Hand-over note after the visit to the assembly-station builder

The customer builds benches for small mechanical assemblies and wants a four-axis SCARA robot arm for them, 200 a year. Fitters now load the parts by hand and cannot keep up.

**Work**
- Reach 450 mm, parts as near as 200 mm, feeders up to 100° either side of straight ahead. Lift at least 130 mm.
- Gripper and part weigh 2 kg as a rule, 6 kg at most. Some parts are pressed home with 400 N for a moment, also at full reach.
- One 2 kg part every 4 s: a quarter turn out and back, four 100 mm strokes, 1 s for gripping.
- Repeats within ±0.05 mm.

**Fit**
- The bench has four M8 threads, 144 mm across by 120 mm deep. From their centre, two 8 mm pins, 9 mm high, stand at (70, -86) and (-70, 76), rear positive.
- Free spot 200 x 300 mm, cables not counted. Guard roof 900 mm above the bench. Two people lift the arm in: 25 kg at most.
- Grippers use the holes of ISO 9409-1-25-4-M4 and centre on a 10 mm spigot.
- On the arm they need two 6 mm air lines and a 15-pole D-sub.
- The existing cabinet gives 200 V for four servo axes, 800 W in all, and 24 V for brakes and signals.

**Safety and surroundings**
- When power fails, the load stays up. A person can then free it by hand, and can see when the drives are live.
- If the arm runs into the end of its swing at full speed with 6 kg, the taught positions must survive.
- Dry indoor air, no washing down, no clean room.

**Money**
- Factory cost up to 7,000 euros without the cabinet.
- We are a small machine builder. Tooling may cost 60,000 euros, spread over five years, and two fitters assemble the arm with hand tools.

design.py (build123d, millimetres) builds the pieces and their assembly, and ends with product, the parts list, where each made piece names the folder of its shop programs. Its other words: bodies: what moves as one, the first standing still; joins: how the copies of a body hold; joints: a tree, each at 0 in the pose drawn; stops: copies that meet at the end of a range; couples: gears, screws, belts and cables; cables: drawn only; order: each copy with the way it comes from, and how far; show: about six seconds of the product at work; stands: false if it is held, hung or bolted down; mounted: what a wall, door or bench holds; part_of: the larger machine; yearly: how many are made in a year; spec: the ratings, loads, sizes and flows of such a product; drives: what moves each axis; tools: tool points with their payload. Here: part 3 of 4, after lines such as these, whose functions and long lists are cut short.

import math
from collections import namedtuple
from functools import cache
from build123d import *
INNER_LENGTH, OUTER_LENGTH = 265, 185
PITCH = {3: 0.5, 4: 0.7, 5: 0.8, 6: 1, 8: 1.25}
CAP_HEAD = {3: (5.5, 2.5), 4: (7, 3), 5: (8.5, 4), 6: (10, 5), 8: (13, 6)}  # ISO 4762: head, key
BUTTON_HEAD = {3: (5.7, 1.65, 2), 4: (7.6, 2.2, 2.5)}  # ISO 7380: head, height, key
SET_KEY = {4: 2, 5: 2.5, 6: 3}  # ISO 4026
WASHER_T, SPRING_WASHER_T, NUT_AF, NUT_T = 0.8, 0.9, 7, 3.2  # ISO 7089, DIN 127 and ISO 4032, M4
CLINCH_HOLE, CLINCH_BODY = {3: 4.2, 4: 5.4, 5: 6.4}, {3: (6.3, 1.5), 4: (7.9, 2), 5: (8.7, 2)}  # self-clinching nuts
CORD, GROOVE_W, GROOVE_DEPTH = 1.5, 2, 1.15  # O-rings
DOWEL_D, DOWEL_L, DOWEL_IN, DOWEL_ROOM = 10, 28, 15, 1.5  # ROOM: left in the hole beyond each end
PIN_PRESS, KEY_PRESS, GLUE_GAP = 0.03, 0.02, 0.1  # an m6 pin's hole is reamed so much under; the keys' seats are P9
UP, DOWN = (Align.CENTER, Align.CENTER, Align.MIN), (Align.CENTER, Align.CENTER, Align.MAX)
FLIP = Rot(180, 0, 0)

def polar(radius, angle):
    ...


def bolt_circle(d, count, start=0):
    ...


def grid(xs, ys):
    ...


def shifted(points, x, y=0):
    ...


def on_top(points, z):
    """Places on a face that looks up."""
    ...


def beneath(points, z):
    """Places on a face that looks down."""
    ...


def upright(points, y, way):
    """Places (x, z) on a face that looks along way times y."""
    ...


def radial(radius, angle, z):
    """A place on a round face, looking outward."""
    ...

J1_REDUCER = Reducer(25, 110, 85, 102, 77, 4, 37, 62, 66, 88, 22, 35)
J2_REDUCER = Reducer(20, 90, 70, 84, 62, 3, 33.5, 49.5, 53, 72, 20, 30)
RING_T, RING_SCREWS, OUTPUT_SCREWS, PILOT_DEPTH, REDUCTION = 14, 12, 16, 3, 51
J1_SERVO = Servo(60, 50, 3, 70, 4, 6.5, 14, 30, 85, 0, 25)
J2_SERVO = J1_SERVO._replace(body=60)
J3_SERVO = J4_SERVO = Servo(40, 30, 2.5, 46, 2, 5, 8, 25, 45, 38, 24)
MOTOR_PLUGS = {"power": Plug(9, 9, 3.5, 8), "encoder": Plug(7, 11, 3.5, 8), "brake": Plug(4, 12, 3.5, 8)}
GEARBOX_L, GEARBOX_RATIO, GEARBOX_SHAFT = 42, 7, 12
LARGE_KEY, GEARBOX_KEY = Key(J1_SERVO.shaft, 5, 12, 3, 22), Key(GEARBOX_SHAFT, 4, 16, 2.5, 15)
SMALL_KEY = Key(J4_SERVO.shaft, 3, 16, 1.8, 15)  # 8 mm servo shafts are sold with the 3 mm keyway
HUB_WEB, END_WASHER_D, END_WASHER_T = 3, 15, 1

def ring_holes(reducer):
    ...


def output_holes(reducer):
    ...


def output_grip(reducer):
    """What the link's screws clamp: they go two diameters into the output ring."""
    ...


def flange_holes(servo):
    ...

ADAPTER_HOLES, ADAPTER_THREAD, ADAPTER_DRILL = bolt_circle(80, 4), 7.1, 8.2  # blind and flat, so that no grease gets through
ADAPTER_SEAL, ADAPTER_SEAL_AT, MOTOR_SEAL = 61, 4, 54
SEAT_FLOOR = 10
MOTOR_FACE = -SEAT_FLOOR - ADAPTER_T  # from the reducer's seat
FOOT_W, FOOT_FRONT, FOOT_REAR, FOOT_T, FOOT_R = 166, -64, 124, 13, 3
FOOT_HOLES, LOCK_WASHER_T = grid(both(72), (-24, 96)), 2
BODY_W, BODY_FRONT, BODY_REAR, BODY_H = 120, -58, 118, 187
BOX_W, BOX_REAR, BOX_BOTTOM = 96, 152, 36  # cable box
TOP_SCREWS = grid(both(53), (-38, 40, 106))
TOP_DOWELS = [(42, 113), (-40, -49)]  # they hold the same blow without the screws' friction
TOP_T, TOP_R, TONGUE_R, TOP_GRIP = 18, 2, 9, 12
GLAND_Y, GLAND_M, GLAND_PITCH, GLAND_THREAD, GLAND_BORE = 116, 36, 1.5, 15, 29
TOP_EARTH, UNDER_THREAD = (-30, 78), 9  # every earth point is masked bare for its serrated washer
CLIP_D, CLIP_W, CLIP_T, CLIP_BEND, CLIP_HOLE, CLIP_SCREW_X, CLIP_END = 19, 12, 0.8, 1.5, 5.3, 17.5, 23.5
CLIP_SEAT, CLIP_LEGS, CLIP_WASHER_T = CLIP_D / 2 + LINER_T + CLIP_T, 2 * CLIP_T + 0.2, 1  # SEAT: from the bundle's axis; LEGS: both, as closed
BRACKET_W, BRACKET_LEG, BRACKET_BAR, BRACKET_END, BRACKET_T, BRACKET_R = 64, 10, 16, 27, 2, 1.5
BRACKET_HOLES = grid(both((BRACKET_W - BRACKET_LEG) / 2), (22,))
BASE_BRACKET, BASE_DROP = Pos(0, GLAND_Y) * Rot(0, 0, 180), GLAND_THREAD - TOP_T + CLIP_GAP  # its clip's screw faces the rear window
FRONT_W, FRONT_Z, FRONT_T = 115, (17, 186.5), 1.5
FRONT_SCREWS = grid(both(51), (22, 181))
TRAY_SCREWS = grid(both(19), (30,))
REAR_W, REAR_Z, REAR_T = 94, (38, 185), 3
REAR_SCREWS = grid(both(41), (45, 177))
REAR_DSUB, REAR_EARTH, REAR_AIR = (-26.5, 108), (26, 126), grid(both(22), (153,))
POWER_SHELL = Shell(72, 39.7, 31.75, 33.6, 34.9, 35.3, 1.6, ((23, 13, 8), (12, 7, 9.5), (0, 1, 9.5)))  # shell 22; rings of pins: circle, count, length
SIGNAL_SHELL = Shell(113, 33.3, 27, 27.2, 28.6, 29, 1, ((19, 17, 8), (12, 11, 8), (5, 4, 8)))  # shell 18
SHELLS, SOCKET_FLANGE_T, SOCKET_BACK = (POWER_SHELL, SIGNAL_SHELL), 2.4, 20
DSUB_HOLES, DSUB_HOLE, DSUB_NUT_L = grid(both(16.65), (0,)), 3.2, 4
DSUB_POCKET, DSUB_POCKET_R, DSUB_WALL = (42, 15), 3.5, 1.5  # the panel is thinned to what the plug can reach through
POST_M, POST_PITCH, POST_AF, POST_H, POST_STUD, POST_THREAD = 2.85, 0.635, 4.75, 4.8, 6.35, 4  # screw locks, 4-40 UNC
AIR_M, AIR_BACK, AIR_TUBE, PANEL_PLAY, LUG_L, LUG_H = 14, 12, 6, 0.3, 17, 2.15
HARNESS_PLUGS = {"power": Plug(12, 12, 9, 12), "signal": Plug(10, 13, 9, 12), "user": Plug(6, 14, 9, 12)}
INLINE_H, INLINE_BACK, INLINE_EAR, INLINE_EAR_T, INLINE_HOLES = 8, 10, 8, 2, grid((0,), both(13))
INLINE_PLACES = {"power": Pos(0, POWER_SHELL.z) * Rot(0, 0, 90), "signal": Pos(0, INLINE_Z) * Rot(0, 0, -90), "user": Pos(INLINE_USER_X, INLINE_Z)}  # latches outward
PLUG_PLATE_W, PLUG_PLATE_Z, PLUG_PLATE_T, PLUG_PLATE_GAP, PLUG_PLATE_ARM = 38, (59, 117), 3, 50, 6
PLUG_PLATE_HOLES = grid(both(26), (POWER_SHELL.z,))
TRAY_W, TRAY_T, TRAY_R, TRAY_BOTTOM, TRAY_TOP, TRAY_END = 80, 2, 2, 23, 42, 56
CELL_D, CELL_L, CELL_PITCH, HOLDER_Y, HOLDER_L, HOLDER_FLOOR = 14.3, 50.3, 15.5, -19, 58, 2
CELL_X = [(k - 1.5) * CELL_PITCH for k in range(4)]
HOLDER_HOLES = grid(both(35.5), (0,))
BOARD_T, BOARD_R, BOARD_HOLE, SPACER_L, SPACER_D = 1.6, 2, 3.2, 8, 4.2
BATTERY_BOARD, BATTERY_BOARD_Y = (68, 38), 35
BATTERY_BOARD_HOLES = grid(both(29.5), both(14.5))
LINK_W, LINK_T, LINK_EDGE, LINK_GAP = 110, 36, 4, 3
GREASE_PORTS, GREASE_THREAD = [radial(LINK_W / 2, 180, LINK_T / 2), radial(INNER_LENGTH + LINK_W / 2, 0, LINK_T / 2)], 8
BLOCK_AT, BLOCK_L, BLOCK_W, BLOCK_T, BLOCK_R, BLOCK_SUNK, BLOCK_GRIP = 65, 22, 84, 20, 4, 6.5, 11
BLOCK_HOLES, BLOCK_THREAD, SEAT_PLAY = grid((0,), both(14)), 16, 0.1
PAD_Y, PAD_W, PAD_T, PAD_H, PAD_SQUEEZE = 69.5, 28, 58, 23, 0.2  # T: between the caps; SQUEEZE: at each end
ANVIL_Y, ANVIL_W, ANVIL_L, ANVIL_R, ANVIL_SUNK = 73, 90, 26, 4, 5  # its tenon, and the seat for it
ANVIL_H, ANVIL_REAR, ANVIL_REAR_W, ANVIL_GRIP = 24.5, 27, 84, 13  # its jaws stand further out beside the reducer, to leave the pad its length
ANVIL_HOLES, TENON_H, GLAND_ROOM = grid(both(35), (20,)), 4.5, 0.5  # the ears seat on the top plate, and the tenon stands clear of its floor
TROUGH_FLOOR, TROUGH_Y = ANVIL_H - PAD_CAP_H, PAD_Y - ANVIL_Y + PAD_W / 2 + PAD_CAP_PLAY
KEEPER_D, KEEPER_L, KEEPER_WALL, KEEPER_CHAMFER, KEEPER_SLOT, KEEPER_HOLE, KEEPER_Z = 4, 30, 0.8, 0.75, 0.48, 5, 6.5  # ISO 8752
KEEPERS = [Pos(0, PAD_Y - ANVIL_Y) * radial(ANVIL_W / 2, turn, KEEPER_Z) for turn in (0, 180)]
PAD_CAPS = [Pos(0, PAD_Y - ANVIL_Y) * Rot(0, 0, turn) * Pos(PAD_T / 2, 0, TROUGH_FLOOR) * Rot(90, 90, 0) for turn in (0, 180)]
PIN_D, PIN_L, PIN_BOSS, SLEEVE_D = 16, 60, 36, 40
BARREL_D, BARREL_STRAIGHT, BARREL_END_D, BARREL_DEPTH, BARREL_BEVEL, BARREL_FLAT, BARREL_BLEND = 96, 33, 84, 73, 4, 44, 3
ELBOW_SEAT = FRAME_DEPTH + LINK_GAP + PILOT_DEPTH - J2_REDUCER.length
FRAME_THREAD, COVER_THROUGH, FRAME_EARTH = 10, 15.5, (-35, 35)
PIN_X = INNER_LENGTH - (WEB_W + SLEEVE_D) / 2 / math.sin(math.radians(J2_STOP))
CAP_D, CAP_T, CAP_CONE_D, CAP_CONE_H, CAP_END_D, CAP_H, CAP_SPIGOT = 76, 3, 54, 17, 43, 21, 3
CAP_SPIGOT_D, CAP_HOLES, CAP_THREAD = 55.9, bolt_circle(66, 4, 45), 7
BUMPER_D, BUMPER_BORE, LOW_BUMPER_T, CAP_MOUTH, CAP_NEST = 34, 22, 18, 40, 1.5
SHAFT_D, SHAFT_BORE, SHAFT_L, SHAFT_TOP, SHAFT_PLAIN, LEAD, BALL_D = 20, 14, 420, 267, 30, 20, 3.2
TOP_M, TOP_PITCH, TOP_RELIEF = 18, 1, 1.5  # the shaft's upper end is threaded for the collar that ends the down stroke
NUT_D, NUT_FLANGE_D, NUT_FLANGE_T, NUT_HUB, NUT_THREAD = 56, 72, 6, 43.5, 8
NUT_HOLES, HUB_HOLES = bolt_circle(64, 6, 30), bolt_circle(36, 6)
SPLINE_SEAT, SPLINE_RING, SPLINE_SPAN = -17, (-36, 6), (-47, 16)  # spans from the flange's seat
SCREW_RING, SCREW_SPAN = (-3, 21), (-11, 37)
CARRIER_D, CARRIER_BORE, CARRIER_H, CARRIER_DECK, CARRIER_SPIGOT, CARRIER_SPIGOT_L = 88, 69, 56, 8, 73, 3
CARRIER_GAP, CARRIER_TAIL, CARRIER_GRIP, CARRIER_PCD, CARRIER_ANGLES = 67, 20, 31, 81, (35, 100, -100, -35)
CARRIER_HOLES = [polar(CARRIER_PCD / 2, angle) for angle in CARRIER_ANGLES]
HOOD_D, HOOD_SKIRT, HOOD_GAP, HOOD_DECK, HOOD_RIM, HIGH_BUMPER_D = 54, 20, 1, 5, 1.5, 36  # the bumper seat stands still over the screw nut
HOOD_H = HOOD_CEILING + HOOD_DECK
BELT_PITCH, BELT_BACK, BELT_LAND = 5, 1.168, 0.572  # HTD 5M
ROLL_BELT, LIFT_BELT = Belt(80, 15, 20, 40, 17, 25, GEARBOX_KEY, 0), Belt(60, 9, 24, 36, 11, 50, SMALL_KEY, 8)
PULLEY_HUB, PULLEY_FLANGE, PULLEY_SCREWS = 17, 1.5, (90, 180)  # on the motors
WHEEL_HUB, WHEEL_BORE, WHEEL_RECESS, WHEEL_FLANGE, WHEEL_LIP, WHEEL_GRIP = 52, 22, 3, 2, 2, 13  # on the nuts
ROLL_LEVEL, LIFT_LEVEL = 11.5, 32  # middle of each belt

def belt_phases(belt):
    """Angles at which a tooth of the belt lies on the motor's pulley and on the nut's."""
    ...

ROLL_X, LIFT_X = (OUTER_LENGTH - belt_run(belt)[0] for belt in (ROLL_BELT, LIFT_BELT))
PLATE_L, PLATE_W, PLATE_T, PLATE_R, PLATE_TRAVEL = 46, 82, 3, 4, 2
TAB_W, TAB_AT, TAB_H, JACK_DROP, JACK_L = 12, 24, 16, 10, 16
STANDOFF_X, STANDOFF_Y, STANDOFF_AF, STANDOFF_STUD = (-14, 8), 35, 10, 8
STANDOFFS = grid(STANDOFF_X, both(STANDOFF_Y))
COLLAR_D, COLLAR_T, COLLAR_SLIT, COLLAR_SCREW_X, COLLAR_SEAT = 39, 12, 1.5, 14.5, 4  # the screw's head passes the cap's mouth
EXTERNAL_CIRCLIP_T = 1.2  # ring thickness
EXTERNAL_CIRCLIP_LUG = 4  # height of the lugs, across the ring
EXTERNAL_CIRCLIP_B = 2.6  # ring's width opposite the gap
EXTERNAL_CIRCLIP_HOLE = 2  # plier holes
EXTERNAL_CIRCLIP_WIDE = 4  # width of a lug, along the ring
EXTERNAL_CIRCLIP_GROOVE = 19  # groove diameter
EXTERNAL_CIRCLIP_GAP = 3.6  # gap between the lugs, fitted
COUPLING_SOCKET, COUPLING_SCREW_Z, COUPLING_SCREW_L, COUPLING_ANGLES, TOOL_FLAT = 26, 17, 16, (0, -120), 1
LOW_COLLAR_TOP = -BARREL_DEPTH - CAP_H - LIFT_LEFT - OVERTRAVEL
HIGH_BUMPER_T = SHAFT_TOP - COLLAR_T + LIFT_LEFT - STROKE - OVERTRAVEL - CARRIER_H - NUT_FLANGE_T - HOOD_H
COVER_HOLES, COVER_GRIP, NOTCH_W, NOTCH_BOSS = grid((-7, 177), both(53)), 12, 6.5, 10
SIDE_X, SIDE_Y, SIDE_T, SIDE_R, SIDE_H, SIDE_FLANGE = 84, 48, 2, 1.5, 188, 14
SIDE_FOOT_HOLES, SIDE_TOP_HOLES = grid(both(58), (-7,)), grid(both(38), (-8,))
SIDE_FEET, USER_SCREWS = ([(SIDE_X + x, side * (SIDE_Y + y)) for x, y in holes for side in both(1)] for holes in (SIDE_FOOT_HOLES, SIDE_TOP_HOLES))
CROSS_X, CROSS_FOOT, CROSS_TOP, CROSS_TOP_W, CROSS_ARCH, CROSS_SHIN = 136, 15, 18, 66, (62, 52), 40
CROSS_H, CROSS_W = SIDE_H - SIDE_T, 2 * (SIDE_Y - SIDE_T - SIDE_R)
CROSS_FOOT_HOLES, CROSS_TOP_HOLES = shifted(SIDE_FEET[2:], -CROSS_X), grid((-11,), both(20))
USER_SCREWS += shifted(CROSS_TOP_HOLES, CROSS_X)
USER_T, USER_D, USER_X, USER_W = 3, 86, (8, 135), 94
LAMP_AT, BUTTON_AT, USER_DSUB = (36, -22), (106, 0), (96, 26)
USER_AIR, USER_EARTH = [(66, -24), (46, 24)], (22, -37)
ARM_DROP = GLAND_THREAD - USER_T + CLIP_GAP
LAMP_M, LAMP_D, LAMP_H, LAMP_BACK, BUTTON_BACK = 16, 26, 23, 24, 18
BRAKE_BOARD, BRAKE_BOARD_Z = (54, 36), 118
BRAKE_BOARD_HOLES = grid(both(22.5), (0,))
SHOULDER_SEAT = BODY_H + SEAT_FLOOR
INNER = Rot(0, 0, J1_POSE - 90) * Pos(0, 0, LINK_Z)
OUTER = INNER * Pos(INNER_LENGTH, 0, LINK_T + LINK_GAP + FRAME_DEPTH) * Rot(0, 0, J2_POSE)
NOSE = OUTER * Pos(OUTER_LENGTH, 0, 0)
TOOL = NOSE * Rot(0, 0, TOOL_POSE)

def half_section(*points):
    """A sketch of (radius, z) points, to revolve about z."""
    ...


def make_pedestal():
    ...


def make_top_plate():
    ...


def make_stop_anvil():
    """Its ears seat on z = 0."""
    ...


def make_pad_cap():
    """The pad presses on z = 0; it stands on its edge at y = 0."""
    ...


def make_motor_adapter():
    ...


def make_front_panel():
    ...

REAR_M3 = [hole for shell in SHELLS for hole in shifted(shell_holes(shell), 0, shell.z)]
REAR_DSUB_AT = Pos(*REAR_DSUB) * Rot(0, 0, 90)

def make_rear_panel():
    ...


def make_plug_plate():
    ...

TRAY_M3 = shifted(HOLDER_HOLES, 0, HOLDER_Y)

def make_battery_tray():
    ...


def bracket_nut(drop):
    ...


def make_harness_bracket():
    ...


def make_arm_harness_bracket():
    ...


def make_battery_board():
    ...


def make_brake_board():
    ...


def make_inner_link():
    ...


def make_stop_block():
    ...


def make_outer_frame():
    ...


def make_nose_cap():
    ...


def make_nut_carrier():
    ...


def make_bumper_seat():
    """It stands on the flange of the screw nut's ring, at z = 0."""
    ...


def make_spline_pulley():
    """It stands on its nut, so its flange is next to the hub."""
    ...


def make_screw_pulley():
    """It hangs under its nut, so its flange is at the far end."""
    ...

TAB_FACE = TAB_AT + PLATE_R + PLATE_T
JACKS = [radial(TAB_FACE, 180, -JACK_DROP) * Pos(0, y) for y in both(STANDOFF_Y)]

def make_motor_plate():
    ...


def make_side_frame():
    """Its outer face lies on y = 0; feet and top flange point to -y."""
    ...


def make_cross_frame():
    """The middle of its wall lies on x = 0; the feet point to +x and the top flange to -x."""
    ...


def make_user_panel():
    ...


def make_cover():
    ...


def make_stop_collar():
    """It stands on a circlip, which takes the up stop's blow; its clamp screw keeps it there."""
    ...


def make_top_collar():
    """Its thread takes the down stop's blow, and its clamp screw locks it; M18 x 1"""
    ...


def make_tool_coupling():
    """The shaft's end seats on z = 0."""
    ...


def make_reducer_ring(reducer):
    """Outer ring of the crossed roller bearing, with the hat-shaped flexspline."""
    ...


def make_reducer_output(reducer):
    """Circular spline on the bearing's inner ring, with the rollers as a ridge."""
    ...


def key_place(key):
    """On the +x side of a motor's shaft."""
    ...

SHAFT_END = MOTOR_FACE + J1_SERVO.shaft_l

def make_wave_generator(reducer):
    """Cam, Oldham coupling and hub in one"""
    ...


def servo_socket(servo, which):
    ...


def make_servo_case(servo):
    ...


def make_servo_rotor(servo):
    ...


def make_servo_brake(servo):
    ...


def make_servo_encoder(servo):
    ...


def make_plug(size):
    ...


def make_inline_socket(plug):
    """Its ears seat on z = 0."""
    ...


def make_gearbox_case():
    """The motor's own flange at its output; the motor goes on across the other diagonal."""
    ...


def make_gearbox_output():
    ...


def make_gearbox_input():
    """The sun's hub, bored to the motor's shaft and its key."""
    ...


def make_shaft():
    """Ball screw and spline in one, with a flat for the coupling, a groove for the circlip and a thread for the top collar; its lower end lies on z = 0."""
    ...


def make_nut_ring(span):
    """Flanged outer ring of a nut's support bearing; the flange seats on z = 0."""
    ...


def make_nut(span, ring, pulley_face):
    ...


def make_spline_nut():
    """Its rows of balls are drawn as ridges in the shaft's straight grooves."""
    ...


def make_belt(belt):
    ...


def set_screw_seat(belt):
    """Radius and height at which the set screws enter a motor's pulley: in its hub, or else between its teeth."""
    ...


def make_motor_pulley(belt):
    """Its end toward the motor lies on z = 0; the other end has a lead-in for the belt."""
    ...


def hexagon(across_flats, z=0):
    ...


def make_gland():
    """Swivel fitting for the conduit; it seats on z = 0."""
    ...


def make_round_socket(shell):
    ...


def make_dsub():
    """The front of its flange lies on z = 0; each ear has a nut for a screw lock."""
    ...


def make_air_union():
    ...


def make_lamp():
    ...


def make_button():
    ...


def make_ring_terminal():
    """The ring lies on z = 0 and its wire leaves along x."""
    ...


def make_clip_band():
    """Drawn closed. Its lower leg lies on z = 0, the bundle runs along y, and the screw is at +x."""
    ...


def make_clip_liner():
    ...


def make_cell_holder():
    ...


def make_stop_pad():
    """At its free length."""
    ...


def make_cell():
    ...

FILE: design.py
# ================================================================ standard parts
def make_cap_screw(m, length):
    head, key = CAP_HEAD[m]
    with BuildPart() as screw:
        revolve(half_section((0, -length), (0.39 * m, -length), (m / 2, 0.11 * m - length), (m / 2, 0), (head / 2, 0), (head / 2, 0.9 * m), (head / 2 - 0.1 * m, m), (0, m)), axis=Axis.Z)
        extrude(hexagon(key, m), amount=-0.55 * m, mode=Mode.SUBTRACT)
    return screw.part


def make_button_screw(m, length):
    head, height, key = BUTTON_HEAD[m]
    with BuildPart() as screw:
        with BuildSketch(Plane.XZ):
            with BuildLine():
                outline = Polyline((0.4 * m, height), (0, height), (0, -length), (0.39 * m, -length), (m / 2, 0.11 * m - length), (m / 2, 0), (head / 2, 0), (head / 2, 0.15 * height))
                RadiusArc(outline @ 1, outline @ 0, -0.6 * head)
            make_face()
        revolve(axis=Axis.Z)
        extrude(hexagon(key, height), amount=-0.6 * height, mode=Mode.SUBTRACT)
    return screw.part


def make_set_screw(m, length):
    with BuildPart() as screw:
        Cylinder(m / 2, length, align=DOWN)
        chamfer(screw.faces().sort_by(Axis.Z)[0].edges(), 0.12 * m)
        extrude(hexagon(SET_KEY[m]), amount=-0.45 * m, mode=Mode.SUBTRACT)
    return screw.part


def make_ring(d, bore, height):
    with BuildPart() as ring:
        Cylinder(d / 2, height, align=UP)
        Hole(bore / 2)
    return ring.part


def make_hex_nut(m, across_flats, height):
    with BuildPart() as nut:
        extrude(hexagon(across_flats), amount=height)
        Hole(m / 2)
    return nut.part


def make_standoff(length):
    with BuildPart() as standoff:
        extrude(hexagon(STANDOFF_AF), amount=length)
        Cylinder(4 / 2, STANDOFF_STUD, align=DOWN)
        with Locations((0, 0, length)):
            Cylinder(4 / 2, FRAME_THREAD, align=DOWN, mode=Mode.SUBTRACT)
    return standoff.part


def make_screw_lock():
    with BuildPart() as post:
        extrude(hexagon(POST_AF), amount=POST_H)
        Cylinder(POST_M / 2, POST_STUD, align=DOWN)
        with Locations((0, 0, POST_H)):
            Cylinder(POST_M / 2, POST_THREAD, align=DOWN, mode=Mode.SUBTRACT)
    return post.part


def make_serrated_washer():
    """DIN 6798 A for M4, pressed flat."""
    with BuildPart() as washer:
        add(make_ring(8, 4.3, WASHER_T))
        with PolarLocations(4, 11):
            Box(1.8, 0.3, WASHER_T, align=UP, mode=Mode.SUBTRACT)
    return washer.part


def make_spacer():
    """Self-clinching standoff; z = 0 is the sheet's far face."""
    with BuildPart() as spacer:
        Cylinder(SPACER_D / 2, SPACER_L, align=UP)
        Hole(3 / 2)
    return spacer.part


def make_clinch_nut(m):
    """Its body stands on z = 0, its shank lies in the sheet."""
    body, height = CLINCH_BODY[m]
    with BuildPart() as nut:
        Cylinder(body / 2, height, align=UP)
        Cylinder(CLINCH_HOLE[m] / 2, 0.9, align=DOWN)
        Hole(m / 2)
    return nut.part


def make_external_circlip_ring():
    inner = EXTERNAL_CIRCLIP_GROOVE / 2  # it sits on the groove's floor
    across = EXTERNAL_CIRCLIP_GAP / 2 + EXTERNAL_CIRCLIP_WIDE / 2  # from the middle to a plier hole
    with BuildPart() as ring:
        with BuildSketch() as flat:
            with Locations((0, 0.2 * EXTERNAL_CIRCLIP_B)):
                Circle(inner + 0.8 * EXTERNAL_CIRCLIP_B)  # off centre: the ring thins towards its lugs
            with Locations((-across, -0.6 * inner), (across, -0.6 * inner)):
                Rectangle(EXTERNAL_CIRCLIP_WIDE, inner + EXTERNAL_CIRCLIP_LUG, align=(Align.CENTER, Align.MAX))
            Circle(inner + EXTERNAL_CIRCLIP_LUG, mode=Mode.INTERSECT)
            Circle(inner, mode=Mode.SUBTRACT)
            Rectangle(EXTERNAL_CIRCLIP_GAP, inner + 2 * EXTERNAL_CIRCLIP_LUG, align=(Align.CENTER, Align.MAX), mode=Mode.SUBTRACT)
            fillet(flat.vertices(), 0.15 * EXTERNAL_CIRCLIP_B)
            down = math.sqrt((inner + EXTERNAL_CIRCLIP_LUG - EXTERNAL_CIRCLIP_HOLE) ** 2 - across**2)
            with Locations((-across, -down), (across, -down)):
                Circle(EXTERNAL_CIRCLIP_HOLE / 2, mode=Mode.SUBTRACT)  # for the pliers
        extrude(amount=EXTERNAL_CIRCLIP_T)
    return ring.part


def make_o_ring(bore):
    with BuildPart() as ring:
        Torus((bore + CORD) / 2, CORD / 2)
    return ring.part


def make_dowel(d, length):
    with BuildPart() as dowel:
        Cylinder(d / 2, length, align=UP)
        chamfer(dowel.edges().filter_by(GeomType.CIRCLE), 0.08 * d)
    return dowel.part


def make_spring_pin():
    with BuildPart() as pin:
        Cylinder(KEEPER_D / 2, KEEPER_L, align=DOWN)
        chamfer(pin.edges().filter_by(GeomType.CIRCLE), KEEPER_CHAMFER, KEEPER_WALL / 2)
        Hole(KEEPER_D / 2 - KEEPER_WALL)
        Box(KEEPER_SLOT, KEEPER_D, KEEPER_L, align=(Align.CENTER, Align.MAX, Align.MAX), mode=Mode.SUBTRACT)
    return pin.part


def make_key(size):
    with BuildPart() as key:
        with BuildSketch():
            SlotOverall(size.length, size.w)
        extrude(amount=size.w)
    return key.part


# ================================================================ places
SHOULDER, ELBOW = Pos(0, 0, SHOULDER_SEAT), OUTER * Pos(0, 0, -ELBOW_SEAT) * FLIP  # on each reducer's seat, looking to its output
J1_OUTPUT = INNER * Pos(0, 0, PILOT_DEPTH - J1_REDUCER.length)
J2_OUTPUT = INNER * Pos(INNER_LENGTH, 0, LINK_T - PILOT_DEPTH + J2_REDUCER.length) * FLIP
J1_DRIVE, J2_DRIVE = SHOULDER * Rot(0, 0, -90), ELBOW * Rot(0, 0, 180)  # J1's plugs face the front window, J2's the rear
DRIVES = (J1_DRIVE, J2_DRIVE)
J1_MOTOR, J2_MOTOR = (drive * Pos(0, 0, MOTOR_FACE) for drive in DRIVES)
ROLL_PLATE, LIFT_PLATE = OUTER * Pos(ROLL_X, 0, ROLL_BELT.standoff), OUTER * Pos(LIFT_X, 0, LIFT_BELT.standoff)
PLATES = (ROLL_PLATE, LIFT_PLATE)
GEARBOX, J3_MOTOR = (plate * Pos(0, 0, PLATE_T) * FLIP * Rot(0, 0, 90) for plate in PLATES)
J4_MOTOR = GEARBOX * Pos(0, 0, -GEARBOX_L) * Rot(0, 0, 90)
MOTORS = ((J1_MOTOR, J1_SERVO), (J2_MOTOR, J2_SERVO), (J3_MOTOR, J3_SERVO), (J4_MOTOR, J4_SERVO))


def motor_pulley_place(belt, x, level):
    return OUTER * Pos(x, 0, level + belt.face / 2 + PULLEY_FLANGE + belt.hub) * Rot(0, 0, belt_phases(belt)[0]) * FLIP


ROLL_PULLEY, LIFT_PULLEY = motor_pulley_place(ROLL_BELT, ROLL_X, ROLL_LEVEL), motor_pulley_place(LIFT_BELT, LIFT_X, LIFT_LEVEL)
MOTOR_PULLEYS = ((ROLL_PULLEY, ROLL_BELT), (LIFT_PULLEY, LIFT_BELT))
ROLL_SHAFT = ROLL_PLATE * Pos(0, 0, PLATE_T) * Rot(0, 0, belt_phases(ROLL_BELT)[0]) * FLIP
LIFT_SHAFT = LIFT_PLATE * Pos(0, 0, PLATE_T) * Rot(0, 0, belt_phases(LIFT_BELT)[0]) * FLIP
SPLINE_SEAT_AT, SCREW_SEAT_AT = NOSE * Pos(0, 0, SPLINE_SEAT), NOSE * Pos(0, 0, CARRIER_H)
SPLINE_NUT, SCREW_NUT = SPLINE_SEAT_AT * Rot(0, 0, belt_phases(ROLL_BELT)[1]), SCREW_SEAT_AT * Rot(0, 0, belt_phases(LIFT_BELT)[1])
SPLINE_PULLEY, SCREW_PULLEY = SPLINE_NUT * Pos(0, 0, SPLINE_SPAN[1]), SCREW_NUT * Pos(0, 0, SCREW_SPAN[0]) * FLIP
HOOD = SCREW_SEAT_AT * Pos(0, 0, NUT_FLANGE_T)
SHAFT = TOOL * Pos(0, 0, SHAFT_TOP - SHAFT_L)
COLLARS = [TOOL * Pos(0, 0, top - COLLAR_T) * Rot(0, 0, 150) for top in (SHAFT_TOP, LOW_COLLAR_TOP)]
BLOCK, ANVIL = INNER * Pos(BLOCK_AT, 0, BLOCK_SUNK) * FLIP, Pos(0, ANVIL_Y, BODY_H + TOP_T)
CAP = NOSE * Pos(0, 0, -BARREL_DEPTH)
FRONT, REAR = Pos(0, BODY_FRONT, 0) * Rot(90, 0, 0), Pos(0, BOX_REAR, 0) * Rot(90, 0, 0) * Rot(0, 180, 0)
REAR_FACE, USER = REAR * Pos(0, 0, REAR_T), OUTER * Pos(0, 0, SIDE_H)
USER_FACE = USER * Pos(0, 0, USER_T)
SIDES = [OUTER * Pos(SIDE_X, 0) * Rot(0, 0, turn) * Pos(0, SIDE_Y) for turn in (0, 180)]
CROSS = OUTER * Pos(CROSS_X, 0, SIDE_T)
PLUG_PLATE = REAR * Pos(0, 0, -PLUG_PLATE_GAP - PLUG_PLATE_T)
INLINES = {kind: PLUG_PLATE * place * FLIP for kind, place in INLINE_PLACES.items()}
BASE_GLAND = Pos(0, GLAND_Y, BODY_H + TOP_T)
HOLDER = Pos(0, HOLDER_Y, TRAY_TOP)
BATTERY_MOUNT, BRAKE_MOUNT = Pos(0, BATTERY_BOARD_Y, TRAY_TOP - TRAY_T), SIDES[0] * upright([(0, BRAKE_BOARD_Z)], 0, -1)[0]
BOARD_SCREWS = [(BATTERY_MOUNT, hole) for hole in BATTERY_BOARD_HOLES] + [(BRAKE_MOUNT, hole) for hole in BRAKE_BOARD_HOLES]
DSUBS = [at * Pos(0, 0, -DSUB_WALL) for at in (REAR_FACE * REAR_DSUB_AT, USER_FACE * Pos(*USER_DSUB))]
EARTHS = [REAR * Pos(*REAR_EARTH) * FLIP * Rot(0, 0, 90), Pos(*TOP_EARTH, BODY_H) * FLIP * Rot(0, 0, 90), OUTER * Pos(*FRAME_EARTH),
          USER * Pos(*USER_EARTH) * FLIP * Rot(0, 0, 180)]
BRACKETS, DROPS = [Pos(0, 0, BODY_H) * BASE_BRACKET, USER], (BASE_DROP, ARM_DROP)
CLIPS = [bracket * upright([(0, -drop)], CLIP_SEAT, -1)[0] for bracket, drop in zip(BRACKETS, DROPS)]
CLINCH_NUTS = [
    *upright(TRAY_SCREWS, BODY_FRONT + TRAY_T, 1), REAR_FACE * Pos(*REAR_EARTH), USER_FACE * Pos(*USER_EARTH),
    *[plate * at for plate in PLATES for at in beneath(flange_holes(J4_SERVO), 0)], *[side * at for side in SIDES for at in beneath(SIDE_TOP_HOLES, SIDE_H - SIDE_T)],
    *[CROSS * at for at in beneath(CROSS_TOP_HOLES, CROSS_H - SIDE_T)]]

if __name__ == "__main__":
    cap_screw, button_screw, set_screw = cache(make_cap_screw), cache(make_button_screw), cache(make_set_screw)
    adapter, motor_plate, side_frame, pad_cap, spring_pin = make_motor_adapter(), make_motor_plate(), make_side_frame(), make_pad_cap(), make_spring_pin()
    dowel, key, clinch_nut, plug = cache(make_dowel), cache(make_key), cache(make_clinch_nut), cache(make_plug)
    band, liner, spacer, cell, serrated = make_clip_band(), make_clip_liner(), make_spacer(), make_cell(), make_serrated_washer()
    gland, dsub, screw_lock, union, terminal = make_gland(), make_dsub(), make_screw_lock(), make_air_union(), make_ring_terminal()
    o_ring, ring, hex_nut, standoff = cache(make_o_ring), cache(make_ring), cache(make_hex_nut), cache(make_standoff)
    washer, squeezed = ring(9, 4.3, WASHER_T), GROOVE_DEPTH / 2
    assembly = Compound(children=[
        Location() * make_pedestal(),  # Pedestal-1
        *[at * ring(14.8, 8.1, LOCK_WASHER_T) for at in on_top(FOOT_HOLES, FOOT_T)],  # Foot washer
        *[at * cap_screw(8, FOOT_T + LOCK_WASHER_T) for at in on_top(FOOT_HOLES, FOOT_T + LOCK_WASHER_T)],  # Foot bolt
        *[at * dowel(DOWEL_D, DOWEL_L) for at in on_top(TOP_DOWELS, BODY_H - DOWEL_IN)],  # Dowel
        Pos(0, 0, BODY_H) * make_top_plate(),  # Top plate-1
        *[at * cap_screw(5, 20) for at in on_top(TOP_SCREWS, BODY_H + TOP_GRIP)],  # Top plate screw
        ANVIL * make_stop_anvil(),  # Stop anvil-1
        *[ANVIL * at * cap_screw(6, 25) for at in on_top(ANVIL_HOLES, ANVIL_GRIP)],  # Stop anvil screw
        ANVIL * Pos(0, PAD_Y - ANVIL_Y, TROUGH_FLOOR) * make_stop_pad(),  # Stop pad-1
        *[ANVIL * at * pad_cap for at in PAD_CAPS],  # Pad cap
        *[ANVIL * at * spring_pin for at in KEEPERS],  # Keeper pin
        FRONT * make_front_panel(),  # Front panel-1
        *[FRONT * at * button_screw(4, 8) for at in on_top(FRONT_SCREWS + TRAY_SCREWS, FRONT_T)],  # Front panel screw
        Location() * make_battery_tray(),  # Battery tray-1
        *[at * clinch_nut(4) for at in CLINCH_NUTS],  # Clinch nut
        *[at * clinch_nut(3) for at in beneath(TRAY_M3, TRAY_TOP - TRAY_T)],  # Holder nut
        HOLDER * make_cell_holder(),  # Cell holder-1
        *[HOLDER * at * button_screw(3, 6) for at in on_top(HOLDER_HOLES, HOLDER_FLOOR)],  # Holder screw
        *[HOLDER * at * cell for at in upright(grid(CELL_X, (HOLDER_FLOOR + CELL_D / 2,)), -CELL_L / 2, 1)],  # Cell
        BATTERY_MOUNT * Pos(0, 0, SPACER_L) * make_battery_board(),  # Battery board-1
        BRAKE_MOUNT * Pos(0, 0, SPACER_L) * make_brake_board(),  # Brake board-1
        *[mount * Pos(*hole) * spacer for mount, hole in BOARD_SCREWS],  # Board spacer
        *[mount * Pos(*hole, SPACER_L + BOARD_T) * button_screw(3, 6) for mount, hole in BOARD_SCREWS],  # Board screw
        REAR * make_rear_panel(),  # Rear panel-1
        *[REAR_FACE * Pos(*hole) * button_screw(4, 10) for hole in REAR_SCREWS],  # Rear panel screw
        REAR_FACE * Pos(0, POWER_SHELL.z) * make_round_socket(POWER_SHELL),  # Power socket-1
        REAR_FACE * Pos(0, SIGNAL_SHELL.z) * make_round_socket(SIGNAL_SHELL),  # Signal socket-1
        *[REAR_FACE * at * button_screw(3, 6) for at in on_top(REAR_M3, SOCKET_FLANGE_T)],  # Socket screw
        PLUG_PLATE * make_plug_plate(),  # Plug plate-1
        *[PLUG_PLATE * at * standoff(PLUG_PLATE_GAP) for at in on_top(PLUG_PLATE_HOLES, PLUG_PLATE_T)],  # Plug plate standoff
        *[PLUG_PLATE * at * hex_nut(4, NUT_AF, NUT_T) for at in beneath(PLUG_PLATE_HOLES, 0)],  # Plug plate nut
        *[REAR_FACE * Pos(*hole) * button_screw(4, 10) for hole in PLUG_PLATE_HOLES],  # Plug plate screw
        INLINES["power"] * make_inline_socket(HARNESS_PLUGS["power"]),  # Harness power socket-1
        INLINES["signal"] * make_inline_socket(HARNESS_PLUGS["signal"]),  # Harness signal socket-1
        INLINES["user"] * make_inline_socket(HARNESS_PLUGS["user"]),  # Harness user socket-1
        *[at * hole * button_screw(3, 6) for at in INLINES.values() for hole in on_top(INLINE_HOLES, INLINE_EAR_T)],  # Harness socket screw
        INLINES["power"] * Pos(0, 0, INLINE_H) * plug(HARNESS_PLUGS["power"]),  # Harness power plug-1
        INLINES["signal"] * Pos(0, 0, INLINE_H) * plug(HARNESS_PLUGS["signal"]),  # Harness signal plug-1
        INLINES["user"] * Pos(0, 0, INLINE_H) * plug(HARNESS_PLUGS["user"]),  # Harness user plug-1
        *[at * dsub for at in DSUBS],  # User socket
        *[at * hole * screw_lock for at in DSUBS for hole in on_top(DSUB_HOLES, DSUB_WALL)],  # Screw lock
        *[face * Pos(*at) * union for face, places in ((REAR_FACE, REAR_AIR), (USER_FACE, USER_AIR)) for at in places],  # Air union
        *[back * Pos(*at) * FLIP * hex_nut(AIR_M, 17, 4) for back, places in ((REAR, REAR_AIR), (USER, USER_AIR)) for at in places],  # Air union nut
        *[at * serrated for at in EARTHS],  # Earth washer
        *[at * Pos(0, 0, WASHER_T) * terminal for at in EARTHS],  # Earth terminal
        *[at * Pos(0, 0, 2 * WASHER_T) * ring(7.6, 4.1, SPRING_WASHER_T) for at in EARTHS],  # Earth lock washer
        *[at * Pos(0, 0, 2 * WASHER_T + SPRING_WASHER_T) * cap_screw(4, 10) for at in EARTHS],  # Earth screw
        *[at * gland for at in (BASE_GLAND, USER_FACE)],  # Conduit gland
        BRACKETS[0] * make_harness_bracket(),  # Harness bracket-1
        BRACKETS[1] * make_arm_harness_bracket(),  # Arm harness bracket-1
        *[at * hole * button_screw(3, 6) for at in BRACKETS for hole in beneath(BRACKET_HOLES, -BRACKET_T)],  # Bracket screw
        *[at * bracket_nut(drop) * clinch_nut(5) for at, drop in zip(BRACKETS, DROPS)],  # Clip nut
        *[at * band for at in CLIPS],  # Harness clip
        *[at * liner for at in CLIPS],  # Clip liner
        *[at * Pos(CLIP_SCREW_X, 0, CLIP_LEGS) * ring(10, 5.3, CLIP_WASHER_T) for at in CLIPS],  # Clip washer
        *[at * Pos(CLIP_SCREW_X, 0, CLIP_LEGS + CLIP_WASHER_T) * cap_screw(5, 10) for at in CLIPS],  # Clip screw
        SHOULDER * make_reducer_ring(J1_REDUCER),  # J1 flexspline-1
        J1_OUTPUT * make_reducer_output(J1_REDUCER),  # J1 output ring-1
        J1_DRIVE * make_wave_generator(J1_REDUCER),  # J1 wave generator-1
        *[SHOULDER * at * cap_screw(4, J1_REDUCER.ring_screw) for at in on_top(ring_holes(J1_REDUCER), RING_T)],  # J1 ring screw
        *[J1_OUTPUT * at * cap_screw(4, J1_REDUCER.output_screw) for at in on_top(output_holes(J1_REDUCER), J1_REDUCER.length + output_grip(J1_REDUCER))],  # J1 link screw
        J1_OUTPUT * Pos(0, 0, J1_REDUCER.length + squeezed) * o_ring(J1_REDUCER.seal),  # J1 output seal-1
        J1_MOTOR * make_servo_case(J1_SERVO),  # J1 motor-1
        J1_MOTOR * make_servo_rotor(J1_SERVO),  # J1 rotor-1
        J1_MOTOR * make_servo_encoder(J1_SERVO),  # J1 encoder-1
        ELBOW * make_reducer_ring(J2_REDUCER),  # J2 flexspline-1
        J2_OUTPUT * make_reducer_output(J2_REDUCER),  # J2 output ring-1
        J2_DRIVE * make_wave_generator(J2_REDUCER),  # J2 wave generator-1
        *[ELBOW * at * cap_screw(3, J2_REDUCER.ring_screw) for at in on_top(ring_holes(J2_REDUCER), RING_T)],  # J2 ring screw
        *[J2_OUTPUT * at * cap_screw(3, J2_REDUCER.output_screw) for at in on_top(output_holes(J2_REDUCER), J2_REDUCER.length + output_grip(J2_REDUCER))],  # J2 link screw
        J2_OUTPUT * Pos(0, 0, J2_REDUCER.length + squeezed) * o_ring(J2_REDUCER.seal),  # J2 output seal-1
        J2_MOTOR * make_servo_case(J2_SERVO),  # J2 motor-1
        J2_MOTOR * make_servo_rotor(J2_SERVO),  # J2 rotor-1
        J2_MOTOR * make_servo_encoder(J2_SERVO),  # J2 encoder-1
        *[drive * Pos(0, 0, MOTOR_FACE) * adapter for drive in DRIVES],  # Motor adapter
        *[drive * at * cap_screw(4, 14) for drive in DRIVES for at in beneath(ADAPTER_HOLES, MOTOR_FACE)],  # Adapter screw
        *[drive * at * cap_screw(4, 14) for drive in DRIVES for at in beneath(flange_holes(J1_SERVO), MOTOR_FACE - J1_SERVO.flange)],  # Motor screw
        *[drive * Pos(0, 0, ADAPTER_SEAL_AT - SEAT_FLOOR) * o_ring(ADAPTER_SEAL) for drive in DRIVES],  # Adapter seal
        SHOULDER * Pos(0, 0, -squeezed) * o_ring(J1_REDUCER.seat_seal),  # J1 seat seal-1
        ELBOW * Pos(0, 0, -squeezed) * o_ring(J2_REDUCER.seat_seal),  # J2 seat seal-1
        *[drive * Pos(0, 0, MOTOR_FACE + squeezed) * o_ring(MOTOR_SEAL) for drive in DRIVES],  # Motor seal
        *[motor * key_place(LARGE_KEY) * key(LARGE_KEY) for motor in (J1_MOTOR, J2_MOTOR)],  # Key
        *[shaft * key_place(SMALL_KEY) * key(SMALL_KEY) for shaft in (LIFT_SHAFT, J4_MOTOR)],  # Small key
        ROLL_SHAFT * key_place(GEARBOX_KEY) * key(GEARBOX_KEY),  # Gearbox key-1
        *[drive * Pos(0, 0, SHAFT_END + HUB_WEB) * ring(END_WASHER_D, 5.3, END_WASHER_T) for drive in DRIVES],  # End washer
        *[drive * Pos(0, 0, SHAFT_END + HUB_WEB + END_WASHER_T) * cap_screw(5, 12) for drive in DRIVES],  # End screw
        *[motor * servo_socket(servo, "power") * plug(MOTOR_PLUGS["power"]) for motor, servo in MOTORS],  # Motor plug
        *[motor * servo_socket(servo, "encoder") * plug(MOTOR_PLUGS["encoder"]) for motor, servo in MOTORS],  # Encoder plug
        *[motor * servo_socket(servo, "brake") * plug(MOTOR_PLUGS["brake"]) for motor, servo in MOTORS if servo.brake],  # Brake plug
        INNER * make_inner_link(),  # Inner link-1
        BLOCK * make_stop_block(),  # Stop block-1
        *[BLOCK * at * cap_screw(8, 25) for at in on_top(BLOCK_HOLES, BLOCK_GRIP)],  # Stop block screw
        INNER * Pos(PIN_X, 0) * dowel(PIN_D, PIN_L),  # Stop pin-1
        INNER * Pos(PIN_X, 0, LINK_T) * ring(SLEEVE_D, PIN_D + GLUE_GAP, PIN_L - LINK_T),  # Stop sleeve-1
        *[INNER * port * Pos(0, 0, -1) * set_screw(5, 6) for port in GREASE_PORTS],  # Grease plug
        OUTER * make_outer_frame(),  # Outer frame-1
        SPLINE_SEAT_AT * make_nut_ring(SPLINE_RING),  # Spline nut ring-1
        SPLINE_NUT * make_spline_nut(),  # Spline nut-1
        SCREW_SEAT_AT * make_nut_ring(SCREW_RING),  # Screw nut ring-1
        SCREW_NUT * make_nut(SCREW_SPAN, SCREW_RING, SCREW_SPAN[0]),  # Screw nut-1
        *[SPLINE_SEAT_AT * at * cap_screw(4, 14) for at in on_top(NUT_HOLES, NUT_FLANGE_T)],  # Nut ring screw
        HOOD * make_bumper_seat(),  # Bumper seat-1
        *[HOOD * at * cap_screw(4, 35) for at in on_top(NUT_HOLES, HOOD_SKIRT)],  # Bumper seat screw
        SPLINE_PULLEY * make_spline_pulley(),  # Spline pulley-1
        SCREW_PULLEY * make_screw_pulley(),  # Screw pulley-1
        *[pulley * at * cap_screw(4, 20) for pulley in (SPLINE_PULLEY, SCREW_PULLEY) for at in on_top(HUB_HOLES, WHEEL_GRIP)],  # Pulley screw
        NOSE * make_nut_carrier(),  # Nut carrier-1
        *[NOSE * at * cap_screw(4, 40) for at in on_top(CARRIER_HOLES, CARRIER_GRIP)],  # Carrier screw
        SHAFT * make_shaft(),  # Shaft-1
        HOOD * Pos(0, 0, HOOD_H) * ring(HIGH_BUMPER_D, BUMPER_BORE, HIGH_BUMPER_T),  # Upper bumper-1
        CAP * Pos(0, 0, -CAP_H) * ring(BUMPER_D, BUMPER_BORE, LOW_BUMPER_T),  # Lower bumper-1
        CAP * make_nose_cap(),  # Nose cap-1

        *[CAP * at * button_screw(3, 8) for at in beneath(CAP_HOLES, -CAP_T)],  # Nose cap screw
        COLLARS[0] * make_top_collar(),  # Top collar-1
        COLLARS[1] * make_stop_collar(),  # Stop collar-1
        COLLARS[1] * make_external_circlip_ring(),  # Shaft circlip-1
        *[at * upright([(COLLAR_SCREW_X, COLLAR_T / 2)], COLLAR_SEAT, 1)[0] * cap_screw(4, 12) for at in COLLARS],  # Collar screw
        SHAFT * make_tool_coupling(),  # Tool coupling-1
        SHAFT * radial(SHAFT_D / 2 - TOOL_FLAT + COUPLING_SCREW_L, COUPLING_ANGLES[0], COUPLING_SCREW_Z) * cap_screw(6, COUPLING_SCREW_L),  # Coupling screw-1
        SHAFT * radial(SHAFT_D / 2 + 8, COUPLING_ANGLES[1], COUPLING_SCREW_Z) * set_screw(6, 8),  # Coupling set screw-1
        *[OUTER * Pos(*at) * standoff(ROLL_BELT.standoff) for at in shifted(STANDOFFS, ROLL_X)],  # Short standoff
        *[OUTER * Pos(*at) * standoff(LIFT_BELT.standoff) for at in shifted(STANDOFFS, LIFT_X)],  # Long standoff
        *[plate * motor_plate for plate in PLATES],  # Motor plate
        *[plate * at * washer for plate in PLATES for at in on_top(STANDOFFS, PLATE_T)],  # Plate washer
        *[plate * at * cap_screw(4, 12) for plate in PLATES for at in on_top(STANDOFFS, PLATE_T + WASHER_T)],  # Plate screw
        *[plate * at * Pos(0, 0, JACK_L - TAB_FACE - STANDOFF_X[0] + STANDOFF_AF / 2) * set_screw(4, JACK_L) for plate in PLATES for at in JACKS],  # Jack screw
        *[plate * at * Pos(0, 0, -PLATE_T - NUT_T) * hex_nut(4, NUT_AF, NUT_T) for plate in PLATES for at in JACKS],  # Jack nut
        GEARBOX * make_gearbox_case(),  # J4 gearbox-1
        ROLL_SHAFT * make_gearbox_output(),  # J4 gearbox output-1
        GEARBOX * Rot(0, 0, 90) * make_gearbox_input(),  # J4 gearbox input-1
        J4_MOTOR * make_servo_case(J4_SERVO),  # J4 motor-1
        J4_MOTOR * make_servo_rotor(J4_SERVO),  # J4 rotor-1
        J4_MOTOR * make_servo_brake(J4_SERVO),  # J4 brake-1
        J4_MOTOR * make_servo_encoder(J4_SERVO),  # J4 encoder-1
        J3_MOTOR * make_servo_case(J3_SERVO),  # J3 motor-1
        LIFT_SHAFT * make_servo_rotor(J3_SERVO),  # J3 rotor-1
        J3_MOTOR * make_servo_brake(J3_SERVO),  # J3 brake-1
        J3_MOTOR * make_servo_encoder(J3_SERVO),  # J3 encoder-1
        *[unit * at * cap_screw(4, 10) for unit in (GEARBOX, J3_MOTOR) for at in beneath(flange_holes(J4_SERVO), -J4_SERVO.flange)],  # Flange screw
        *[J4_MOTOR * at * cap_screw(4, 12) for at in beneath(flange_holes(J4_SERVO), -J4_SERVO.flange)],  # J4 motor screw
        ROLL_PULLEY * make_motor_pulley(ROLL_BELT),  # J4 pulley-1
        LIFT_PULLEY * make_motor_pulley(LIFT_BELT),  # J3 pulley-1
        *[pulley * radial(belt.key.shaft / 2 + 4, angle, set_screw_seat(belt)[1]) * set_screw(4, 4) for pulley, belt in MOTOR_PULLEYS for angle in PULLEY_SCREWS],  # Pulley set screw
        OUTER * Pos(ROLL_X, 0, ROLL_LEVEL - ROLL_BELT.width / 2) * make_belt(ROLL_BELT),  # J4 belt-1
        OUTER * Pos(LIFT_X, 0, LIFT_LEVEL - LIFT_BELT.width / 2) * make_belt(LIFT_BELT),  # J3 belt-1
        *[at * side_frame for at in SIDES],  # Side frame
        *[OUTER * at * cap_screw(4, 10) for at in on_top(SIDE_FEET[:2], SIDE_T)],  # Side frame screw
        CROSS * make_cross_frame(),  # Cross frame-1
        *[CROSS * at * cap_screw(4, 12) for at in on_top(CROSS_FOOT_HOLES, SIDE_T)],  # Cross frame screw
        USER * make_user_panel(),  # User panel-1
        *[USER_FACE * Pos(*hole) * button_screw(4, 8) for hole in USER_SCREWS],  # User panel screw
        USER * FLIP * hex_nut(GLAND_M, 41, 5),  # Gland nut-1
        USER_FACE * Pos(*LAMP_AT) * make_lamp(),  # Lamp-1
        USER_FACE * Pos(*BUTTON_AT) * make_button(),  # Brake button-1
        *[USER * Pos(*at) * FLIP * hex_nut(LAMP_M, 19, 2.5) for at in (LAMP_AT, BUTTON_AT)],  # Panel nut
        OUTER * make_cover(),  # Cover-1
        *[OUTER * at * cap_screw(3, 20) for at in on_top(COVER_HOLES, COVER_GRIP)],  # Cover screw
    ])

# ================================================================ product
WORLD, ABOVE, BELOW = Location(), (0, 0, 1), (0, 0, -1)


def point(frame, *at):
    return [round(v, 3) for v in (frame * Pos(*at)).position]


def heading(frame, *way):
    return [round(v, 5) for v in ((frame * Pos(*way)).position - frame.position).normalized()]


def copies(name, first=1, last=None):
    return [f"{name}-{k}" for k in range(first, (last or first) + 1)]


def ones(*names):
    return [f"{name}-1" for name in names]


def put(names, way=None, travel=40):
    return {"put": names, "from": list(way), "travel": travel} if way else {"put": names}


def made(folder, material, finish, **more):
    return {"folder": folder, "material": material, "finish": finish, **more}


def unit(name, material, finish, grams, *threads, **more):
    return {"bought": name, "material": material, "finish": finish, "grams": grams, **({"threads": list(threads)} if threads else {}), **more}


def threads(m, places, z0, z1, male=False, pitch=None):
    return [{"male": male, "d": m, "pitch": pitch or PITCH[m], "from": [x, y, z0], "to": [x, y, z1]} for x, y in places]


def on_axis(m, z0, z1, male=False, pitch=None):
    return threads(m, [(0, 0)], z0, z1, male, pitch)[0]


def strain_wave(axis, reducer, torque, finish, grams):
    name = f"strain wave reducer, hat unit {reducer.size} with crossed roller bearing and Oldham hub, 50 to 1, {torque} N m"
    tapped = threads(reducer.m, output_holes(reducer), reducer.length, reducer.length - 2 * reducer.m - 3)
    return {f"{axis} flexspline": unit(name, "alloy steel 42CrMo4", "steel", grams[0]),
            f"{axis} output ring": unit(name, "alloy steel 42CrMo4", finish, grams[1], *tapped),
            f"{axis} wave generator": unit(name, "alloy steel 42CrMo4", "steel", grams[2])}


def servo_motor(axis, servo, watts, torque, grams):
    name = f"AC servo motor {servo.frame} mm, 200 V, {watts} W, {torque} N m, 3000 rpm (6000 at most), 17-bit absolute encoder, keyed shaft"
    name += ", oil seal" * (servo.shaft > 10) + ", 24 V spring brake of 0.48 N m" * (servo.brake > 0)
    tapped = [on_axis(5, servo.shaft_l, servo.shaft_l - 10)] if servo.shaft > 10 else []
    parts = {f"{axis} motor": unit(name, "aluminium A380", "black paint", grams[0]),
             f"{axis} rotor": unit(name, "steel C45", "steel", grams[1], *tapped),
             f"{axis} encoder": unit(name, "PBT-GF30", "black plastic", grams[2])}
    return {**parts, f"{axis} brake": unit(name, "steel C45", "black paint", grams[3])} if servo.brake else parts


def motor_pulley(belt, grams):
    (rim, z), bore = set_screw_seat(belt), belt.key.shaft
    tapped = [{"male": False, "d": 4, "pitch": PITCH[4], "from": [*polar(rim, angle), z], "to": [*polar(bore / 2, angle), z]} for angle in PULLEY_SCREWS]
    return unit(f"timing pulley HTD 5M, {belt.motor} teeth, {belt.width} mm belt, one flange, bore {bore}, keyway", "aluminium 6061-T6", "aluminium", grams, *tapped)


def timing_belt(belt, grams):
    name = f"timing belt round-tooth {BELT_PITCH} mm, {belt.width} wide, endless, {belt.teeth * BELT_PITCH} long, {belt.teeth} teeth"
    return unit(name, "rubber", "black rubber", grams, flexible=True)


def hex_standoff(length, grams):
    return unit(f"hexagon standoff M4 x {length}, male-female, {STANDOFF_AF} across flats, aluminium", "aluminium 6061-T6", "aluminium", grams,
                on_axis(4, 0, -STANDOFF_STUD, male=True), on_axis(4, length, length - FRAME_THREAD))


WHITE, CASTING, ALLOY, SHEET, SHEET_ALLOY = "#eef0f4 gloss paint", "aluminium A356", "aluminium 6061-T6", "steel DC01", "aluminium 5052-H32"
STOP_STEEL = "alloy steel 42CrMo4"  # cut from bar that is sold quenched and tempered
BALL_SCREW = f"ball screw and spline shaft {SHAFT_D} x {LEAD}, {SHAFT_L} long, with rotary screw nut"
BALL_SPLINE = f"rotary ball spline nut {SHAFT_D} with support bearing"
PLANETARY = f"precision planetary gearbox {J4_SERVO.frame} mm, {GEARBOX_RATIO} to 1, 9 N m, {GEARBOX_SHAFT} mm shaft for 700 N radial at its middle"
HARNESS_POWER = "keyed latching harness {}, 16 poles at 3 mm, 250 V 8 A, 0.5 to 1.5 mm2, earths leading"
HARNESS_SIGNAL = "keyed latching harness {}, 24 poles at 2 mm, 50 V 2 A, shielded"
HARNESS_USER = "keyed latching harness {}, 16 poles at 2 mm, 50 V 2 A"
LOOP_CLIP = f"cushioned loop clip {CLIP_D} mm, DIN 3016-1, steel band {CLIP_W} wide with an EPDM liner, for an M5 screw"
STANDARD = {
    "ISO4762 M3x20": ["J2 ring screw", "Cover screw"], "ISO4762 M3x30": ["J2 link screw"],
    "ISO4762 M4x10": ["Earth screw", "Flange screw", "Side frame screw"],
    "ISO4762 M4x12": ["Collar screw", "Plate screw", "J4 motor screw", "Cross frame screw"], "ISO4762 M4x14": ["Motor screw", "Nut ring screw", "Adapter screw"],
    "ISO4762 M4x20": ["Pulley screw"], "ISO4762 M4x22": ["J1 ring screw"], "ISO4762 M4x35": ["J1 link screw", "Bumper seat screw"], "ISO4762 M4x40": ["Carrier screw"],
    "ISO4762 M5x10": ["Clip screw"], "ISO4762 M5x12": ["End screw"], "ISO4762 M5x20": ["Top plate screw"], "ISO4762 M6x16": ["Coupling screw"],
    "ISO4762 M6x25": ["Stop anvil screw"], "ISO4762 M8x25": ["Stop block screw"],
    "ISO7380 M3x6": ["Holder screw", "Board screw", "Socket screw", "Harness socket screw", "Bracket screw"], "ISO7380 M3x8": ["Nose cap screw"],
    "ISO7380 M4x8": ["Front panel screw", "User panel screw"], "ISO7380 M4x10": ["Rear panel screw", "Plug plate screw"],
    "ISO4026 M4x4": ["Pulley set screw"], "ISO4026 M4x16": ["Jack screw"], "ISO4026 M5x6": ["Grease plug"], "ISO4026 M6x8": ["Coupling set screw"],
    "ISO4032 M4": ["Jack nut", "Plug plate nut"], "ISO7089 M4": ["Plate washer"], "ISO7089 M5": ["Clip washer"],
    "STANDOFF M3x8": ["Board spacer"], "CLINCH M3": ["Holder nut"], "CLINCH M4": ["Clinch nut"], "CLINCH M5": ["Clip nut"],
    "ORING 66x1.5": ["J1 output seal"], "ORING 53x1.5": ["J2 output seal"], "ORING 88x1.5": ["J1 seat seal"], "ORING 72x1.5": ["J2 seat seal"],
    "ORING 61x1.5": ["Adapter seal"], "ORING 54x1.5": ["Motor seal"]}
BRIGHT = ("Front panel screw", "Rear panel screw", "User panel screw", "Top plate screw", "Nose cap screw", "Cover screw", "Plug plate screw", "Coupling screw")
# The screws of both reducers are class 12.9, tightened to 4 N m (M4) and 2 N m (M3); the shoulder's are in view, and bright with zinc flake.
SCREW_FINISH = {**dict.fromkeys(BRIGHT, "stainless steel"), **dict.fromkeys(("J1 ring screw", "J1 link screw"), "zinc steel")}

PIECES = {
    "Pedestal": made("pedestal", CASTING, WHITE),
    "Top plate": made("top_plate", ALLOY, WHITE),
    "Stop anvil": made("stop_anvil", STOP_STEEL, "blackened steel"),
    "Pad cap": made("pad_cap", STOP_STEEL, "blackened steel"),
    "Motor adapter": made("motor_adapter", ALLOY, "aluminium"),
    "Front panel": made("front_panel", "stainless steel 304", "chrome"),
    "Rear panel": made("rear_panel", SHEET, "zinc steel"),
    "Plug plate": made("plug_plate", SHEET, "zinc steel"),
    "Battery tray": made("battery_tray", SHEET, "zinc steel"),
    "Harness bracket": made("harness_bracket", SHEET, "zinc steel"),
    "Arm harness bracket": made("arm_harness_bracket", SHEET, "zinc steel"),
    "Battery board": made("battery_board", "FR4", "green plastic"),
    "Brake board": made("brake_board", "FR4", "green plastic"),
    "Inner link": made("inner_link", CASTING, WHITE),
    "Stop block": made("stop_block", "steel C45", "#8a8258 zinc steel"),
    "Outer frame": made("outer_frame", CASTING, WHITE),
    "Nose cap": made("nose_cap", ALLOY, WHITE),
    "Nut carrier": made("nut_carrier", ALLOY, "aluminium"),
    "Bumper seat": made("bumper_seat", ALLOY, "aluminium"),
    "Spline pulley": made("spline_pulley", ALLOY, "aluminium"),
    "Screw pulley": made("screw_pulley", ALLOY, "aluminium"),
    "Motor plate": made("motor_plate", SHEET_ALLOY, "aluminium"),
    "Side frame": made("side_frame", SHEET, "zinc steel"),
    "Cross frame": made("cross_frame", SHEET, "zinc steel"),
    "User panel": made("user_panel", SHEET, "zinc steel"),
    "Cover": made("cover", "ABS", "#eef0f4 gloss plastic"),
    "Top collar": made("top_collar", ALLOY, "aluminium", threads=[on_axis(TOP_M, 0, COLLAR_T, pitch=TOP_PITCH)]),
    "Stop collar": made("stop_collar", ALLOY, "aluminium"),
    "Tool coupling": made("tool_coupling", "stainless steel 303", "stainless steel"),
    **strain_wave("J1", J1_REDUCER, 39, "steel", (440, 640, 230)),
    **strain_wave("J2", J2_REDUCER, 25, "blackened steel", (290, 410, 140)),
    **servo_motor("J1", J1_SERVO, 400, 1.27, (780, 350, 90)),
    **servo_motor("J2", J2_SERVO, 200, 0.64, (520, 240, 90)),
    **servo_motor("J3", J3_SERVO, 100, 0.32, (320, 95, 50, 210)),
    **servo_motor("J4", J4_SERVO, 100, 0.32, (320, 95, 50, 210)),
    "J4 gearbox": unit(PLANETARY, "alloy steel 42CrMo4", "steel", 250, *threads(4, bolt_circle(J4_SERVO.pcd, 2, 135), -GEARBOX_L, 8 - GEARBOX_L)),
    "J4 gearbox output": unit(PLANETARY, "alloy steel 42CrMo4", "steel", 65),
    "J4 gearbox input": unit(PLANETARY, "alloy steel 42CrMo4", "steel", 45),
    "Shaft": unit(BALL_SCREW, "bearing steel 100Cr6", "steel", 490, on_axis(TOP_M, SHAFT_L, SHAFT_L - COLLAR_T + TOP_RELIEF, True, TOP_PITCH)),
    "Screw nut": unit(BALL_SCREW, "bearing steel 100Cr6", "steel", 420, *threads(4, HUB_HOLES, SCREW_SPAN[0], SCREW_SPAN[0] + NUT_THREAD + 1)),
    "Screw nut ring": unit(BALL_SCREW, "bearing steel 100Cr6", "steel", 220),
    "Spline nut": unit(BALL_SPLINE, "bearing steel 100Cr6", "steel", 500, *threads(4, HUB_HOLES, SPLINE_SPAN[1], SPLINE_SPAN[1] - NUT_THREAD - 1)),
    "Spline nut ring": unit(BALL_SPLINE, "bearing steel 100Cr6", "steel", 340),
    "J3 pulley": motor_pulley(LIFT_BELT, 36), "J4 pulley": motor_pulley(ROLL_BELT, 27),
    "J3 belt": timing_belt(LIFT_BELT, 9), "J4 belt": timing_belt(ROLL_BELT, 20),
    "Short standoff": hex_standoff(ROLL_BELT.standoff, 6), "Long standoff": hex_standoff(LIFT_BELT.standoff, 12), "Plug plate standoff": hex_standoff(PLUG_PLATE_GAP, 12),
    "Foot bolt": unit("socket cap bench bolt M8, length to suit the bench", "stainless steel 304", "stainless steel", 13,
                      on_axis(8, 0, -FOOT_T - LOCK_WASHER_T, male=True), hosted=True),  # it ends at the bench's face
    "Foot washer": unit("split lock washer for M8, stainless", "stainless steel 304", "stainless steel", 1.7),
    "Dowel": unit(f"hardened dowel pin {DOWEL_D} m6 x {DOWEL_L}, steel, ISO 8734", "bearing steel 100Cr6", "steel", 17),
    "Shaft circlip": unit("shaft circlip DIN 471 20 x 1.2, groove 19 x 1.3", "spring steel", "blackened spring steel", 1.308, flexible=True),
    "Stop pin": unit("hardened dowel pin 16 m6 x 60, steel, ISO 8734", "bearing steel 100Cr6", "steel", 94),
    "Key": unit("parallel key DIN6885 A 5 x 5 x 12, steel C45", "steel C45", "steel", 2.1),
    "Gearbox key": unit("parallel key DIN6885 A 4 x 4 x 16, steel C45", "steel C45", "steel", 1.9),
    "Small key": unit("parallel key DIN6885 A 3 x 3 x 16, steel C45", "steel C45", "steel", 1.1),
    "End washer": unit("large or penny washer ISO7093 M5, 15 x 1, zinc steel", "mild steel S235", "zinc steel", 1.2),
    "Stop pad": unit(f"urethane bumper block {PAD_W} x {PAD_H} x {PAD_T + 2 * PAD_SQUEEZE:g} with a {KEEPER_HOLE} mm hole, 70 Shore D", "TPU", "black rubber", 43),
    "Keeper pin": unit("slotted spring pin ISO 8752 4 x 30, heavy duty, 11.24 kN", "spring steel", "oiled spring steel", 1.77),
    "Stop sleeve": unit(f"urethane bumper sleeve {SLEEVE_D} x {PIN_D} x {PIN_L - LINK_T}, 95 Shore A", "TPU", "black rubber", 30),
    "Upper bumper": unit(f"urethane bumper sleeve {HIGH_BUMPER_D} x {BUMPER_BORE} x {HIGH_BUMPER_T}, 90 Shore A", "TPU", "black rubber", 11),
    "Lower bumper": unit(f"urethane bumper sleeve {BUMPER_D} x {BUMPER_BORE} x {LOW_BUMPER_T}, 90 Shore A", "TPU", "black rubber", 11),
    "Motor plug": unit("keyed latching servo power plug, 4 poles, 250 V 10 A, 0.5 to 1.5 mm2", "PBT-GF30", "black plastic", 3),
    "Encoder plug": unit("keyed latching encoder plug, 9 poles, 30 V 1 A, shielded", "PBT-GF30", "grey plastic", 2.5),
    "Brake plug": unit("keyed latching brake plug, 2 poles, 30 V 2 A", "PBT-GF30", "white plastic", 2),
    "Harness power socket": unit(HARNESS_POWER.format("socket"), "PBT-GF30", "black plastic", 8),
